We are adding kitchen scissors to our household range, as the one pair for all kitchen cutting.
They are sold to home cooks, who will also use them to open bottles.

1. Volume: 300,000 a year.
2. They cut herbs, poultry with small bones, packets, card, string and flower stems, right to the tips. Slippery work must not slide forward out of the cut. At least 55 mm of cutting edge.
3. A hard squeeze of 150 N at the handles, with the work anywhere along the edge, must do no lasting damage.
4. They grip and turn screw caps of 28 and 38 mm diameter.
5. Either handle takes a thumb or two fingers, with a clear oval of at least 40 x 18 mm. Handles are smooth on both faces, with no pockets that hold food.
6. They open to at least 70 degrees, with a stop at both ends. When closed, the handles touch only at a short stop. Behind it at least 2 mm stays between them, so that no skin is pinched. Closing them empty takes no more than 10 N.
7. The user never adjusts them. A service workshop must be able to take them apart, sharpen them and put them back with the same feel, at least three times.
8. To fit the drawer tray and the pack: at most 220 mm long, 85 mm wide and 20 mm thick. At most 120 g.
9. All materials are fit for food contact and for wet washing at up to 65 °C. No rust, and nothing may come off in use or washing. Food scraps stay out of the pivot.
10. Range colours: black handles and one red accent.
11. We are a houseware maker with moulding, assembly, presswork, turning, grinding and heat treatment. Established suppliers provide forgings, castings, sintered parts, cold-formed parts, wire goods, coatings, fasteners and springs.

The designer's answer:

## What a hard squeeze does

The hand pushes at the middle of the loops, which I put 82 mm behind the pivot. Bone gets pushed back toward the pivot, so the heel of the edge is the worst place. At 150 N with the work 20 mm ahead, the pivot carries 150 × (82/20 + 1) = 765 N. I size for 200 N with the work at 25 mm: 656 N on the edge and 856 N on the pivot. That covers the brief's case.

At the tips, 87 mm ahead, the work gets 82/87 = 0.94 of the hand's force. Blades and loops together make 200 mm.

## Choices that shape the scissors

| Question | Chosen | Alternative, and why it loses |
|---|---|---|
| Handles | Plastic moulded over a steel tang | Steel loops: even at the smallest opening, two 6 mm round rims weigh 2 × 113 mm × 28 mm² × 7.75 g/cm³ = 49 g. With blades and pivot that is about 120 g, the whole allowance, and black would be a coating that wears |
| Thick, smooth loops | Two shots of one plastic, a core and a skin | One solid shot 9 mm thick: cooling time grows with thickness squared, so about four times that of a 4.3 mm section, with sinks and voids. A cored-out loop has pockets |
| Blade tension | Disc spring under a screw tightened hard on a sleeve | Screw set by feel: an eighth of a turn of M4 moves 0.09 mm, enough to go from stiff to slack. A riveted pin cannot be taken apart for sharpening |
| Bearing | Bronze bush on a steel barrel | Acetal: the peak pressure below is above its yield. Stainless steel on stainless steel tends to gall |

Both halves have the same outline, one turned over. One handle mould therefore serves both.

## Keeping the edges in touch

The blades are 2.3 mm thick, in 420 stainless steel at 54 HRC. Each is bowed toward the other through 1 degree over 81 mm, so its free point leans 81 × 0.0175/2 = 0.7 mm. The edges then press together at the one point where they cross. At the tips they overlap by 1.2 mm, so the cut finishes.

A bevel thins each blade, and a facet 30 degrees from square makes the edge. One blade has 48 notches, 0.15 mm deep at 1.2 mm pitch, which hold slippery work.

The disc spring is 0.8 mm high when free and 0.45 mm when fitted. It presses with an estimated 140 N. Its cone is 1.29 times as high as the steel is thick, which keeps the force fairly level, so slight wear changes the feel little: after 0.15 mm of it, about 105 N should remain.

The screw seats on the end of the sleeve nut, not on the spring. Every reassembly therefore gives the same spring height. The nut's mouth is drilled 4.4 mm wide and 2.1 mm deep, because the screw has no full thread just under its head.

## A pivot that carries 856 N

- **Bush:** the barrel is 6.9 mm in a 7 mm bore, over 2.8 mm of length. Mean pressure is 856/(6.9 × 2.8) = 44 MPa. The load acts 0.35 mm off the middle of that length, so the peak is 44 × (1 + 6 × 0.35/2.8) = 77 MPa. The bronze yields at about 300 MPa.
- **Barrel:** bending where it leaves the neck is 856 × 1.45/28.6 = 43 MPa. 304 yields at about 200 MPa.
- **Tang:** it is narrowest, about 9.4 mm, some 25 mm behind the pivot. Steel alone sees 200 × 57/33.9 = 336 MPa, low for steel at 54 HRC, which yields at about 1,500 MPa.
- **Loop rim:** it is roughly an ellipse, 7.5 mm wide and 9 mm thick. As a simple beam over 40 mm, with core and skin taken as one, it sees 200 × 40/4/50 = 40 MPa. Squeezed from outside, the 6 mm back rim sees 200 × 40/4/32 = 63 MPa. Wet glass-filled polyamide bears about 100 MPa, but less at the weld lines where the melt meets round the loop. The gate must keep these away from mid-span, and their strength is still to be found.

## Turning a bottle cap

Two facing arcs between the shanks carry nine steel teeth each, at about 2.6 mm pitch. A 28 mm cap opens the halves by about 22 degrees and touches each arc 11 degrees behind its middle. A 38 mm cap opens them by about 35 degrees and touches at 17 degrees. The teeth span 21 degrees either way, so both caps meet teeth. The cap is squeezed with 1.6 to 1.8 times the hand's force.

## Loops that are solid but mould well

The core is 4.3 mm thick, with about 2.3 mm of skin on each face. It is moulded onto the tang, with a headed plug through each of two holes. Pips on the core bear on the walls of the second mould and centre it there. They end flush, as dots 1 to 1.4 mm across. I accept those dots and a second mould for the sake of a smooth, solid loop.

At the nose, plastic fills a countersunk hole from behind and forms a rivet that holds the nose down. The steel stands 0.15 mm proud of the plastic on the inner face, so steel runs on steel.

Flat pads about 60 to 68 mm behind the pivot stop the closing. When fully open, the shoulder of each handle meets the other nose.

## Covering the pivot

A red cap on each side closes the well round the pivot. Six fingers snap over a lip, on the bush at one side and on the sleeve nut at the other. Sloped barbs keep the rim drawn down, yet let a workshop prise the cap off. Acetal keeps its spring when wet, whereas polyamide takes up water and softens.

## Pieces and how 300,000 a year are made

| Piece | Material | Process, and what it asks of the shape |
|---|---|---|
| Blades, 2 | 420 stainless steel | Pierced, blanked, bowed, hardened and ground; one is serrated. Rounded corners, holes wider than the thickness, a bevel the wheel can run out of |
| Loop core, 2 | PA6-GF30 | Moulded through the tang. Sections under 4.5 mm, draft |
| Handle, 2 | PA6-GF30 | Moulded over blade and core. Flat parting at the inner steel face, 2 degrees of draft at the well and shoulder |
| Sleeve nut, 1 | 304 stainless steel | Cold-headed, knurled, drilled, tapped, barrel ground. Steps that leave the die along the axis |
| Bush, 1 | Phosphor bronze, lead-free | Turned and reamed in one chucking, so neck, bore and spring recess run true |
| Cap, 2 | Red acetal | Moulded. A sleeve behind the fingers draws off first, so they can spring off the core |
| Screw, 1 | A2 stainless steel | Bought: flanged button head M4 x 8 with locking patch |
| Disc spring, 1 | Stainless spring steel | Bought: DIN 2093, 12.5 x 6.2 x 0.35 |

## Order of assembly

1. Mould the core onto each blade, then the handle over both.
2. Press the sleeve nut into the serrated blade from behind, and the bush into the plain blade from outside.
3. Pair the halves, true the bow by hand, oil, and lower one half over the barrel.
4. Lay the spring in the bush's recess and tighten the screw to 1.8 N·m.
5. Try the cut, then snap on both caps.

## Check against the brief

| Need | Verdict |
|---|---|
| 300,000 a year | Processes suit it, but truing the bow by hand is the slow step; a timed trial must show how many stations it needs |
| Edge of 55 mm | Met: 64 mm at full facet |
| Cuts to the tips, holds slippery work | To be tested |
| 150 N squeeze | Steel and bronze hold by calculation at 200 N; the loop rim's weld lines and the grip of plastic on tang are to be tested |
| Caps of 28 and 38 mm | Both meet teeth; turning force to be tested |
| Oval of 40 x 18 mm, smooth handles | Met: opening 46 x 22 mm, no pockets |
| Opens 70 degrees, stops | Met: 87 degrees, a stop at each end |
| 2 mm behind the closing stop | Met: 3.4 mm |
| Empty closing, 10 N | About (0.2 × 140 × (10 + 3) + 0.2 × 15 × 45)/82 = 6 N, with the spring's own rubbing at 3 mm radius; to be tested |
| Three services, same feel | Spring height repeats; the locking patch should last about five openings, to be tested. Grinding the facet back 0.15 mm would erase the notches, so a way to sharpen or recut the serrated blade must be settled |
| 220 x 85 x 20 mm | Met: 200 x 74 x 17 mm |
| 120 g | Met: 105 g, of which the blades are 2 × 4.1 cm³ × 7.75 = 64 g |
| Food contact, washing, nothing comes off | Materials chosen for it, but suppliers must still declare the plastics and the oil fit for food; rust and the caps' hold at 65 °C to be tested |
| Scraps out of the pivot | To be tested. The caps cover the wells but are no seal, so water gets in |
| Colours | Met: black handles, with one red cap showing on each side |

The weakest point is the bow. Closed, the blades stand only about 0.1 mm apart between pivot and tips by estimate, so an untrue blade shows at once in the cut. Trial cuts must set the bow's tolerance before release.

design.py (build123d, millimetres) builds the pieces and their assembly, and ends with product, the parts list, where each made piece names the folder of its shop programs. Its other words: bodies: what moves as one, the first standing still; joins: how the copies of a body hold; joints: a tree, each at 0 in the pose drawn; holds_by: the pair that keeps a setting, or hand, or load; stops: copies that meet at the end of a range; order: each copy with the way it comes from, and how far; show: about six seconds of the product at work; stands: false if it is held, hung or bolted down; yearly: how many are made in a year; spec: the ratings, loads, sizes and flows of such a product.

FILE: design.py
"""Kitchen shears. Each half is drawn about the pivot, its blade toward -x and its inner steel face on z = 0."""
from functools import cache
from math import cos, radians, sin, tan

from build123d import *


# Blade
BLADE_T = 2.3
EDGE = [(-87, 0.6), (-50, 5.9), (-17, 9)]  # three points of the cutting edge's arc; the tips cross by 1.2
# Free, each blade curves toward the other in one even arc to its point, which leans 0.7
BOW_X, BOW_ANGLE = -6, 1  # degrees of that arc: the edges press with 13 N or more at the heel and 8 N at the points
BEVEL_W, BEVEL_Z, BEVEL_END = 4.3, 0.7, -28.5  # width, height over the edge, start of the run-out
BEVEL_SLOPE = (BLADE_T - BEVEL_Z) / BEVEL_W
FACET_ANGLE, FACET_END = 60, -23  # the edge itself, 30 degrees from square
RUN_OUT_R, RUN_OUT_ANGLE = 16, 50
SERRATIONS, SERRATION_PITCH, SERRATION_DEPTH, SERRATION_START = 48, 1.2, 0.15, 6  # on the lower blade
PIVOT_D = 9
ANCHOR_D, ANCHORS = 4, [(39, 12.7), (48, 14)]  # the plastic keys through the tang
NOSE_ANCHOR, NOSE_SINK_D = (-14, -0.5), 6  # and forms a rivet that holds the nose down

# Gripper, for bottle caps of 28 to 38 mm
GRIP_CENTRE, GRIP_R = (40.5, -22.7), 29.5
TEETH, TOOTH_ANGLE, TOOTH_TIP_R, TOOTH_ROOT_R = 9, 5.2, 28.6, 29.6


def on_gripper(radius, angle):
    """A point of the gripper's arc, at an angle from its middle toward the loop."""
    return GRIP_CENTRE[0] + radius * sin(radians(angle)), GRIP_CENTRE[1] + radius * cos(radians(angle))


TOOTH_ROW = [(*on_gripper(TOOTH_ROOT_R, k * TOOTH_ANGLE / 2), 1.3) if k % 2 else (*on_gripper(TOOTH_TIP_R, k * TOOTH_ANGLE / 2), 0.4)
             for k in range(1 - TEETH, TEETH)]
# The blank's corners as (x, y, radius)
BLANK = [
    (-89.3, 0.8, 0.9),  # point, rounded for the punch and so that the tips always cross
    (-79.5, -3.5, 25), (-52, -8.1, 300), (-29, -10.3, 1.3), (-26, -8.8, 1.3),  # spine
    (9, -9.8, 8), (16.5, 2, 5),  # ride
    (*on_gripper(GRIP_R + 1.5, -28), 1.3), *TOOTH_ROW, (*on_gripper(GRIP_R + 1.5, 28), 1.3),
    (55, 25.5, 1.5), (28, 14.5, 80), (0, 9.3, 60),  # tang
    (-24, 9.2, 100), (-55, 6.4, 600),  # edge, with about 0.6 of stock to grind
]

# Handle
HANDLE_T = 9  # the loops are solid and round on both faces
DRAFT = 2
# Runs of the outline from corner to corner, as (x, y, width of the rounded edge)
OUTLINE = [
    [(-30, -12, 0.6), (-15, -12.4, 0.9), (0, -12.7, 1.2)],  # flank of the nose
    [(9.8, -13.4, 0.5), (15.4, -7.8, 0.5)],  # heel
    [(19.1, 0.4, 0.5)],
    [(22, 0.5, 0.9), *[(*on_gripper(GRIP_R, angle), 2.2) for angle in (-24, -8, 8, 24)]],  # gripper
    [(60.1, -0.4, 3.2)],  # stop pad, before its face is flattened
    [(68.3, -0.4, 3.8), (68.9, 1.2, 3.6)],
    [(70.2, 1.7, 3.4), (82, 1.7, 3.4), (92, 1.7, 3.4), (99, 1.8, 3.4), (106, 4.4, 3.4), (111, 10, 3.4),  # round the loop
     (112.7, 17, 3.4), (110, 26.3, 3.3), (104, 32.2, 3.1), (96, 35.6, 2.8), (84, 37.1, 2.7), (72, 35.5, 2.7),
     (62, 32, 2.7), (48, 25, 2.5), (32, 18.8, 2), (16, 14.6, 1.5), (4, 12.9, 1.2)],  # back of the shank
    [(-7, 12.4, 1), (-19.8, 2, 0.7)],  # slant of the nose
    [(-30.3, -10, 0.6)],
]
WINDOW = [[  # its front edge is drawn out into a ramp for the finger
    (58.9, 17, 8), (60.5, 22, 5.5), (65, 25.8, 3.4), (72, 29, 2.8), (84, 31.1, 2.7), (96, 29, 2.8),
    (102, 24.6, 3.2), (105, 17, 3.4), (103.2, 12, 3.4), (97.5, 9.3, 3.4), (91, 9.2, 3.4), (82, 9.3, 3.4),
    (73, 9.3, 3.4), (66.5, 9.4, 4), (61, 12, 6),
]]
ROUNDING = [(0, 0), (0.27, 0.05), (0.53, 0.17), (0.75, 0.36), (0.9, 0.58), (0.97, 0.8), (1, 1)]  # of the edges: shares of height and width
NOSE_TIP, NOSE_ROOT, NOSE_DROP = -31, -10, 0.7
SHOULDER = [(20, -1), (15.8, 8.1), (11.8, 12.6)]  # the other half's heel runs inside it
STOP_END = (11.6, 15)  # the shoulder ends in a flat, which the other nose meets when fully open
PAD_X, PAD_DRAFT = 64, 1
RIDE = 0.15  # the steel stands proud of the plastic on the inner face
WELL_D = 16
OPENING = 87  # the shoulder meets the other nose

# Loop core: the solid loops are too thick for one shot, so a first shot on the tang forms their inside
CORE = [(0, 0.5), (0.48, 0.55)]  # its middle and its face, in the same shares
CORE_START, CORE_STEP = 25, 56.5  # up to the step it lies under the tang
PLUG_HEAD_D, PLUG_HEAD_H = 6, 1  # a headed plug through each anchor hole rivets it on
CORE_PLACE = Pos(ANCHORS[-1])  # its origin is the rear plug, toward which the loop shrinks
# Pips bear on the walls of the second mould, and end flush with the handle
PIPS = [(61.5, 5), (85, 5.5), (108.8, 17), (84, 34.1), (62, 28.5)]  # up and down
SIDE_PIPS = [(PIPS[1], 90), (PIPS[1], -90), (PIPS[2], 180), (PIPS[3], 90), (PIPS[3], -90)]  # and sideways, at these angles
PIP_D, PIP_TIP_D, PIP_H = 2.4, 0.8, 5  # before they are cut to the handle's form

# Pivot: the screw is tightened on the end of the sleeve nut; a disc spring under its head presses the blades together
THREAD_D, THREAD_PITCH = 4, 0.7  # M4
SCREW_RUN_OUT = 2 * THREAD_PITCH  # under its head the screw has no full thread
MOUTH_D, MOUTH_DEPTH, DRILL_POINT = 4.4, 3 * THREAD_PITCH, 118  # the sleeve nut is drilled clear of that, so that the head seats
SCREW_L, SCREW_FLANGE_D, SCREW_FLANGE_T, DOME_D, HEAD_H = 8, 9.4, 0.8, 7.4, 2.2  # ISO 7380-2
SOCKET, SOCKET_DEPTH = 2.5, 1.4
SPRING_D, SPRING_BORE, SPRING_T = 12.5, 6.2, 0.35  # DIN 2093 C 12.5
SPRING_H = 0.45  # as fitted, 0.8 free: it presses with 140 N, and with 105 N after 0.15 of wear
NECK_H, LEAD_IN = 2.1, 0.3  # bush and sleeve nut each have a neck in their blade
KNURL_TIGHT, BUSH_TIGHT = 0.1, 0.04  # the bush's neck is turned, and its hole ground after hardening
COLLAR_D, COLLAR_H = 11.8, 1  # a collar on its outer face
LIP_D, LIP_T, NUT_HEAD_H, NUT_HEAD_R = 13.6, 0.8, 1.2, 0.4  # and a lip that takes the cap
RECESS_D, RECESS_DEPTH = SPRING_D + 0.1, 0.4  # in the bush: it centres the spring by its rim, free or fitted
BUSH_BORE, BUSH_PLAY = 7, 0.1  # reamed, on a ground barrel; pressing the bush in closes the play to about 0.07
BARREL_D = BUSH_BORE - BUSH_PLAY
SPIGOT_D, SPIGOT_CONE = 6, 0.8  # passes through the spring, and leads the barrel into the bush
CHAMFER = 0.2  # leads the spigot into the spring, and the cap over the bush
LIP_Z = BLADE_T + COLLAR_H
SPRING_Z = LIP_Z + LIP_T
HEAD_Z = SPRING_Z + SPRING_H
THREAD_Z = HEAD_Z - MOUTH_DEPTH

# Cap: its rim lies on the handle and shuts the well
CAP_D, CAP_SHOULDER_R, CAP_CROWN = 20, 8, 0.6
CAP_RIM_Z, CAP_RIM_H, CAP_TOP_Z, CAP_WALL = HANDLE_T / 2, 0.8, 8.3, 1
CEILING_Z, CEILING_R = 6.9, 8.1
FINGERS, FINGER_ANGLE, FINGER_T, FINGER_PLAY, FINGER_ROOT_R = 6, 20, 0.8, 0.05, 0.3
FINGER_TAPER = 0.25  # behind the barb, so that the tip clears the well as it springs
FINGER_BORE_R, FINGER_END = LIP_D / 2 + FINGER_PLAY, BLADE_T + 0.1
BARB, BARB_PRELOAD = 0.4, 0.1  # seated, the fingers stay sprung: their 45 degree ramps draw the rim down

MIDDLE_Z = CAP_TOP_Z


def wheel_path(end):
    """The grinding wheel's way: along the edge from beyond the point to x = end, then curving off the blade."""
    arc = Edge.make_three_point_arc(*EDGE)
    leave = (end - EDGE[0][0]) / (EDGE[2][0] - EDGE[0][0])
    with BuildLine() as path:
        along = ThreePointArc(arc @ -0.05, arc @ 0.5, arc @ leave)
        JernArc(along @ 1, along % 1, RUN_OUT_R, RUN_OUT_ANGLE)
    return path.wire()


def across(path, distance):
    """The upright plane across a path, its x toward the blade's spine."""
    way = path.tangent_at(distance / path.length)
    return Plane(path @ (distance / path.length), x_dir=way.cross(Vector(0, 0, 1)), z_dir=-way)


@cache
def make_plain_blade():
    """As it sits when closed, its bow sprung back by the other blade; drawn flat"""
    with BuildPart() as blade:
        with BuildSketch():
            with BuildLine():
                FilletPolyline([corner[:2] for corner in BLANK], radius=[corner[2] for corner in BLANK], close=True)
            make_face()
            Circle(PIVOT_D / 2, mode=Mode.SUBTRACT)
            with Locations(ANCHORS):
                Circle(ANCHOR_D / 2, mode=Mode.SUBTRACT)
        extrude(amount=BLADE_T)
        with Locations(Plane(NOSE_ANCHOR, z_dir=(0, 0, -1))):
            CounterSinkHole(ANCHOR_D / 2, NOSE_SINK_D / 2, counter_sink_angle=90)
        for end, z, slope in ((BEVEL_END, BEVEL_Z, BEVEL_SLOPE), (FACET_END, 0, tan(radians(FACET_ANGLE)))):
            path, top = wheel_path(end), BLADE_T + 0.2
            with BuildSketch(across(path, 0)):
                Polygon((-1, z - slope), ((top - z) / slope, top), (-1, top), align=None)
            sweep(path=path, mode=Mode.SUBTRACT)
    return blade.part


@cache
def make_serrated_blade():
    path, flank = wheel_path(FACET_END), 0.45 * SERRATION_PITCH
    with BuildPart(mode=Mode.PRIVATE) as notch:  # runs up the edge's facet
        with BuildSketch(Plane.ZX):
            Polygon((0, SERRATION_DEPTH), (flank, -0.02), (-flank, -0.02), align=None)
        extrude(amount=BLADE_T, dir=(cos(radians(FACET_ANGLE)), sin(radians(FACET_ANGLE)), 0))
    with BuildPart() as blade:
        add(make_plain_blade())
        with Locations([across(path, SERRATION_START + k * SERRATION_PITCH) for k in range(SERRATIONS)]):
            add(notch.part, mode=Mode.SUBTRACT)
    return blade.part


def contour(runs, share):
    """The face within the runs, each point moved into the plastic by that share of its rounded edge."""
    rows = [row for run in runs for row in run]
    points, moved = [Vector(x, y) for x, y, _ in rows], []
    for before, point, after, (*_, width) in zip(points[-1:] + points, points, points[1:] + points, rows):
        a, b = (Vector(0, 0, 1).cross(way).normalized() for way in (point - before, after - point))
        moved.append(point + (a + b) * (share * width / (1 + a.dot(b))))
    if len(runs) == 1:
        return Face(Wire(Edge.make_spline(moved, periodic=True)))
    moved.append(moved[0])
    return Face(Wire([Edge.make_spline(moved[rows.index(run[0]):][:len(run) + 1]) for run in runs]))


def handle_section(height, share):
    with BuildSketch(Plane.XY.offset(height * HANDLE_T / 2)) as section:
        add(contour(OUTLINE, share))
        add(contour(WINDOW, share), mode=Mode.SUBTRACT)
    return section.sketch


def crossing():
    """The room that a handle leaves for the other half, ahead of its shoulder."""
    back, side = SHOULDER[0][0], STOP_END[1]
    with BuildPart() as room:
        with BuildSketch(Plane.XY.offset(RIDE)):
            with BuildLine():
                ThreePointArc(*SHOULDER)
                Polyline(SHOULDER[2], STOP_END, (NOSE_TIP, side), (NOSE_TIP, -side), (back, -side), SHOULDER[0])
            make_face()
        extrude(amount=-HANDLE_T, taper=-DRAFT)
    return room.part


@cache
def handle_form():
    """The mould's hollow: nose, shank, stop pad and loop."""
    with BuildPart() as handle:
        loft([handle_section(height, share) for height, share in ROUNDING])
        with BuildSketch():  # face of the closing stop
            with Locations((PAD_X, 0)):
                Rectangle(20, 2, align=(Align.CENTER, Align.MAX))
        extrude(amount=HANDLE_T, taper=-PAD_DRAFT, mode=Mode.SUBTRACT)
        mirror(about=Plane.XY)
        add(crossing(), mode=Mode.SUBTRACT)
        with BuildSketch(Plane.XZ):  # the nose thins toward the blade
            with BuildLine():
                slope = TangentArc((NOSE_ROOT, HANDLE_T / 2), (NOSE_TIP, HANDLE_T / 2 - NOSE_DROP), tangent=(-1, 0))
                Polyline(slope @ 1, (NOSE_TIP, HANDLE_T), (NOSE_ROOT, HANDLE_T), slope @ 0)
            make_face()
        extrude(amount=CAP_D, both=True, mode=Mode.SUBTRACT)
        with BuildSketch():  # well for the pivot
            Circle(WELL_D / 2)
        extrude(amount=HANDLE_T, taper=-DRAFT, mode=Mode.SUBTRACT)
    return handle.part


def plugs():
    """The loop core's two rivets through the tang."""
    with BuildPart() as rivets:
        with BuildSketch():
            with Locations(ANCHORS):
                Circle(ANCHOR_D / 2)
        extrude(amount=BLADE_T)
        with BuildSketch(Plane.XY.offset(BLADE_T)):
            with Locations(ANCHORS):
                Circle(PLUG_HEAD_D / 2)
        extrude(amount=PLUG_HEAD_H, taper=DRAFT)
    return rivets.part


@cache
def make_loop_core():
    pip = Solid.make_cone(PIP_D / 2, PIP_TIP_D / 2, PIP_H)
    with BuildPart() as core:
        loft([handle_section(height, share) for height, share in CORE])
        with Locations(PIPS):
            add(pip)
        mirror(about=Plane.XY)
        with Locations([Location(at, angle) * Rot(Y=90) for at, angle in SIDE_PIPS]):
            add(pip)
        add(handle_form(), mode=Mode.INTERSECT)
        split(bisect_by=Plane.YZ.offset(CORE_START))
        with BuildSketch():  # room for the tang
            Rectangle(2 * CORE_STEP, 2 * CORE_STEP)
        extrude(amount=HANDLE_T, taper=-DRAFT, mode=Mode.SUBTRACT)
        add(plugs())
    return Part([CORE_PLACE.inverse() * core.solid()])


@cache
def make_handle():
    """Upper and lower handle are alike: the serration lies clear of the plastic."""
    with BuildPart() as handle:
        add(handle_form())
        add(make_plain_blade(), mode=Mode.SUBTRACT)
        add(CORE_PLACE * make_loop_core(), mode=Mode.SUBTRACT)
    return handle.part


def make_sleeve_nut():
    with BuildPart() as nut:
        with BuildSketch(Plane.XY.offset(-LIP_Z)):
            Circle(LIP_D / 2)
        extrude(amount=-NUT_HEAD_H)
        fillet(nut.edges().sort_by(Axis.Z)[0], NUT_HEAD_R)
        with BuildSketch(Plane.XY.offset(-LIP_Z)):
            Circle(COLLAR_D / 2)
        extrude(amount=COLLAR_H)
        with BuildSketch(Plane.XY.offset(-BLADE_T)):  # knurled, and pressed into the lower blade
            Circle((PIVOT_D + KNURL_TIGHT) / 2)
        extrude(amount=NECK_H)
        chamfer(nut.faces().sort_by(Axis.Z)[-1].edges(), LEAD_IN)
        with BuildSketch(Plane.XZ):  # barrel, on which the bush runs, and spigot
            Polygon((0, -BLADE_T), (BARREL_D / 2, -BLADE_T), (BARREL_D / 2, LIP_Z - LEAD_IN), (SPIGOT_D / 2, LIP_Z - LEAD_IN + SPIGOT_CONE),
                    (SPIGOT_D / 2, HEAD_Z), (0, HEAD_Z), align=None)
        revolve(axis=Axis.Z)
        chamfer(nut.faces().sort_by(Axis.Z)[-1].edges(), CHAMFER)
        with Locations((0, 0, HEAD_Z)):
            Hole(MOUTH_D / 2, MOUTH_DEPTH)
        with Locations((0, 0, THREAD_Z)):
            CounterSinkHole(THREAD_D / 2, MOUTH_D / 2, counter_sink_angle=DRILL_POINT)
    return nut.part


def make_bush():
    with BuildPart() as bush:
        with BuildSketch(Plane.XY.offset(BLADE_T)):  # pressed into the upper blade
            Circle((PIVOT_D + BUSH_TIGHT) / 2)
        extrude(amount=-NECK_H)
        chamfer(bush.faces().sort_by(Axis.Z)[0].edges(), LEAD_IN)
        with BuildSketch(Plane.XY.offset(BLADE_T)):
            Circle(COLLAR_D / 2)
        extrude(amount=COLLAR_H)
        with BuildSketch(Plane.XY.offset(LIP_Z)):
            Circle(LIP_D / 2)
        extrude(amount=LIP_T + RECESS_DEPTH)
        chamfer(bush.faces().sort_by(Axis.Z)[-1].edges(), CHAMFER)
        with Locations((0, 0, SPRING_Z + RECESS_DEPTH)):  # the spring's rim lies in the recess
            CounterBoreHole(BUSH_BORE / 2, RECESS_D / 2, RECESS_DEPTH)
    return bush.part


def make_disc_spring():
    cone = SPRING_H - SPRING_T
    with BuildPart() as spring:
        with BuildSketch(Plane.XZ):
            Polygon((SPRING_BORE / 2, cone), (SPRING_D / 2, 0), (SPRING_D / 2, SPRING_T), (SPRING_BORE / 2, SPRING_H), align=None)
        revolve(axis=Axis.Z)
    return spring.part


def make_pivot_screw():
    with BuildPart() as screw:
        with BuildSketch(Plane.XZ):
            with BuildLine():
                dome = RadiusArc((DOME_D / 2, SCREW_FLANGE_T), (0.7 * SOCKET, HEAD_H), -DOME_D / 2)
                Polyline(dome @ 1, (0, HEAD_H), (0, 0), (SCREW_FLANGE_D / 2, 0), (SCREW_FLANGE_D / 2, SCREW_FLANGE_T), dome @ 0)
            make_face()
        revolve(axis=Axis.Z)
        with BuildSketch():
            Circle(THREAD_D / 2)
        extrude(amount=-SCREW_L)
        chamfer(screw.faces().sort_by(Axis.Z)[0].edges(), LEAD_IN)
        with BuildSketch(Plane.XY.offset(HEAD_H)):
            RegularPolygon(SOCKET / 2, 6, major_radius=False)
        extrude(amount=-SOCKET_DEPTH, mode=Mode.SUBTRACT)
    return screw.part


def make_cap():
    rim, bore, back = CAP_D / 2, FINGER_BORE_R, FINGER_BORE_R + FINGER_T
    ramp_top, crest = LIP_Z + BARB_PRELOAD + FINGER_PLAY, (LIP_D / 2 - BARB, LIP_Z + BARB_PRELOAD - BARB)
    with BuildPart() as cap:
        with BuildSketch(Plane.XZ):
            with BuildLine():
                crown = TangentArc((0, CAP_TOP_Z), (CAP_SHOULDER_R, CAP_TOP_Z - CAP_CROWN), tangent=(1, 0))
                edge = TangentArc(crown @ 1, (rim - 0.05, CAP_RIM_Z + CAP_RIM_H), tangent=crown % 1)
                Polyline(edge @ 1, (rim, CAP_RIM_Z), (rim - CAP_WALL, CAP_RIM_Z), (CEILING_R, CEILING_Z), (0, CEILING_Z), crown @ 0)
            make_face()
        revolve(axis=Axis.Z)
        for k in range(FINGERS):  # each springs over the lip, and lets go when the cap is prised off
            with BuildSketch(Plane.XZ.rotated((0, 0, k * 360 / FINGERS))):
                Polygon((bore, CEILING_Z), (bore, ramp_top), crest, (bore + FINGER_PLAY, FINGER_END), (back - FINGER_TAPER, FINGER_END),
                        (back, ramp_top), (back, CEILING_Z), align=None)
            revolve(axis=Axis.Z, revolution_arc=FINGER_ANGLE)
        roots = cap.edges().filter_by(GeomType.CIRCLE).filter_by_position(Axis.Z, CEILING_Z - 0.01, CEILING_Z + 0.01)
        fillet([edge for edge in roots if not edge.is_closed], FINGER_ROOT_R)
    return cap.part


if __name__ == "__main__":
    upper = Location((0, 0, MIDDLE_Z))
    lower = Location((0, 0, MIDDLE_Z), (180, 0, 0))
    cap = make_cap()
    assembly = Compound(children=[
        lower * make_serrated_blade(),  # Serrated blade-1
        lower * CORE_PLACE * make_loop_core(),  # Loop core-1
        lower * make_handle(),  # Lower handle-1
        upper * make_plain_blade(),  # Plain blade-1
        upper * CORE_PLACE * make_loop_core(),  # Loop core-2
        upper * make_handle(),  # Upper handle-1
        upper * make_sleeve_nut(),  # Sleeve nut-1
        upper * make_bush(),  # Bush-1
        upper * Pos(Z=SPRING_Z) * make_disc_spring(),  # Disc spring-1
        upper * Pos(Z=HEAD_Z) * make_pivot_screw(),  # Pivot screw-1
        lower * cap,  # Cap-1
        upper * cap,  # Cap-2
    ])

UP, DOWN, BEHIND = [0, 0, 1], [0, 0, -1], [1, 0, 0]
STEEL, BLACK = "stainless steel", "#2e2b2f plastic"
THREAD = {"d": THREAD_D, "pitch": THREAD_PITCH}
product = {
    "name": "Kitchen shears",
    "yearly": 300000,
    "pieces": {
        "Plain blade": {"folder": "plain_blade", "material": "stainless steel 420", "finish": STEEL},
        "Serrated blade": {"folder": "serrated_blade", "material": "stainless steel 420", "finish": STEEL},
        "Loop core": {"folder": "loop_core", "material": "PA6-GF30", "finish": BLACK},
        "Upper handle": {"folder": "handle", "material": "PA6-GF30", "finish": BLACK},
        "Lower handle": {"folder": "handle", "material": "PA6-GF30", "finish": BLACK},
        "Sleeve nut": {"folder": "sleeve_nut", "material": "stainless steel 304", "finish": STEEL,
                       "threads": [{**THREAD, "male": False, "from": [0, 0, THREAD_Z], "to": [0, 0, -LIP_Z - NUT_HEAD_H]}]},
        "Pivot screw": {"bought": "flanged button head screw M4 x 8, A2-70, with locking patch", "material": "stainless steel 304", "finish": STEEL,
                        "threads": [{**THREAD, "male": True, "from": [0, 0, -SCREW_RUN_OUT], "to": [0, 0, -SCREW_L]}]},  # tightened to 1.8 N m
        "Disc spring": {"bought": "disc spring DIN 2093 C 12.5 x 6.2 x 0.35, 0.8 high", "material": "stainless spring steel 301", "finish": STEEL},
        "Bush": {"folder": "bush", "material": "phosphor bronze", "finish": "bronze"},
        "Cap": {"folder": "cap", "material": "acetal (POM)", "finish": "#d8262a plastic"},
    },
    "bodies": {
        "lower half": ["Serrated blade-1", "Loop core-1", "Lower handle-1", "Sleeve nut-1", "Disc spring-1", "Pivot screw-1", "Cap-1"],
        "upper half": ["Plain blade-1", "Loop core-2", "Upper handle-1", "Bush-1", "Cap-2"],
    },

    "joins": [
        ["Loop core-1", "Serrated blade-1", "overmould"],
        ["Lower handle-1", "Serrated blade-1", "overmould"],
        ["Lower handle-1", "Loop core-1", "overmould"],
        ["Loop core-2", "Plain blade-1", "overmould"],
        ["Upper handle-1", "Plain blade-1", "overmould"],
        ["Upper handle-1", "Loop core-2", "overmould"],
        ["Sleeve nut-1", "Serrated blade-1", "press"],
        ["Bush-1", "Plain blade-1", "press"],
        ["Cap-1", "Sleeve nut-1", "snap"],
        ["Cap-2", "Bush-1", "snap"],
    ],
    "joints": [{"name": "open", "type": "hinge", "on": "lower half", "moves": "upper half", "at": [0, 0, MIDDLE_Z], "axis": UP,
                "range": [0, OPENING], "holds_by": ["Plain blade-1", "Serrated blade-1"]}],  # the disc spring presses them together
    "stops": [{"joint": "open", "at": angle, "between": ["Upper handle-1", "Lower handle-1"]} for angle in (0, OPENING)],
    "order": [
        {"put": ["Serrated blade-1"]},
        {"put": ["Loop core-1"], "from": UP, "travel": 10},  # not laid on, but injected through the tang
        {"put": ["Lower handle-1"], "from": BEHIND, "travel": 90},  # not slid on, but injected round the blade
        {"put": ["Sleeve nut-1"], "from": DOWN, "travel": 12},
        {"group": "upper half", "steps": [
            {"put": ["Plain blade-1"]},
            {"put": ["Loop core-2"], "from": DOWN, "travel": 10},  # not laid on, but injected through the tang
            {"put": ["Upper handle-1"], "from": BEHIND, "travel": 90},  # not slid on, but injected round the blade
            {"put": ["Bush-1"], "from": UP, "travel": 8},
        ]},
        {"put": ["@upper half"], "from": UP, "travel": 15},
        {"put": ["Disc spring-1"], "from": UP, "travel": 5},
        {"put": ["Pivot screw-1"], "from": UP, "travel": 14},
        {"put": ["Cap-1"], "from": DOWN, "travel": 8},
        {"put": ["Cap-2"], "from": UP, "travel": 8},
    ],
    "stands": False,  # held in the hand; laid down, it leans on the rear cap and the loops
    "show": [{"move": {"open": angle}, "seconds": seconds} for angle, seconds in ((60, 1.6), (0, 1.2), (35, 0.8), (0, 0.8), (35, 0.8), (0, 0.8))],
    "spec": {"size": [200, 74, None], "grams": 105, "loads": [{"joint": "open", "newtons": 200}]},
}
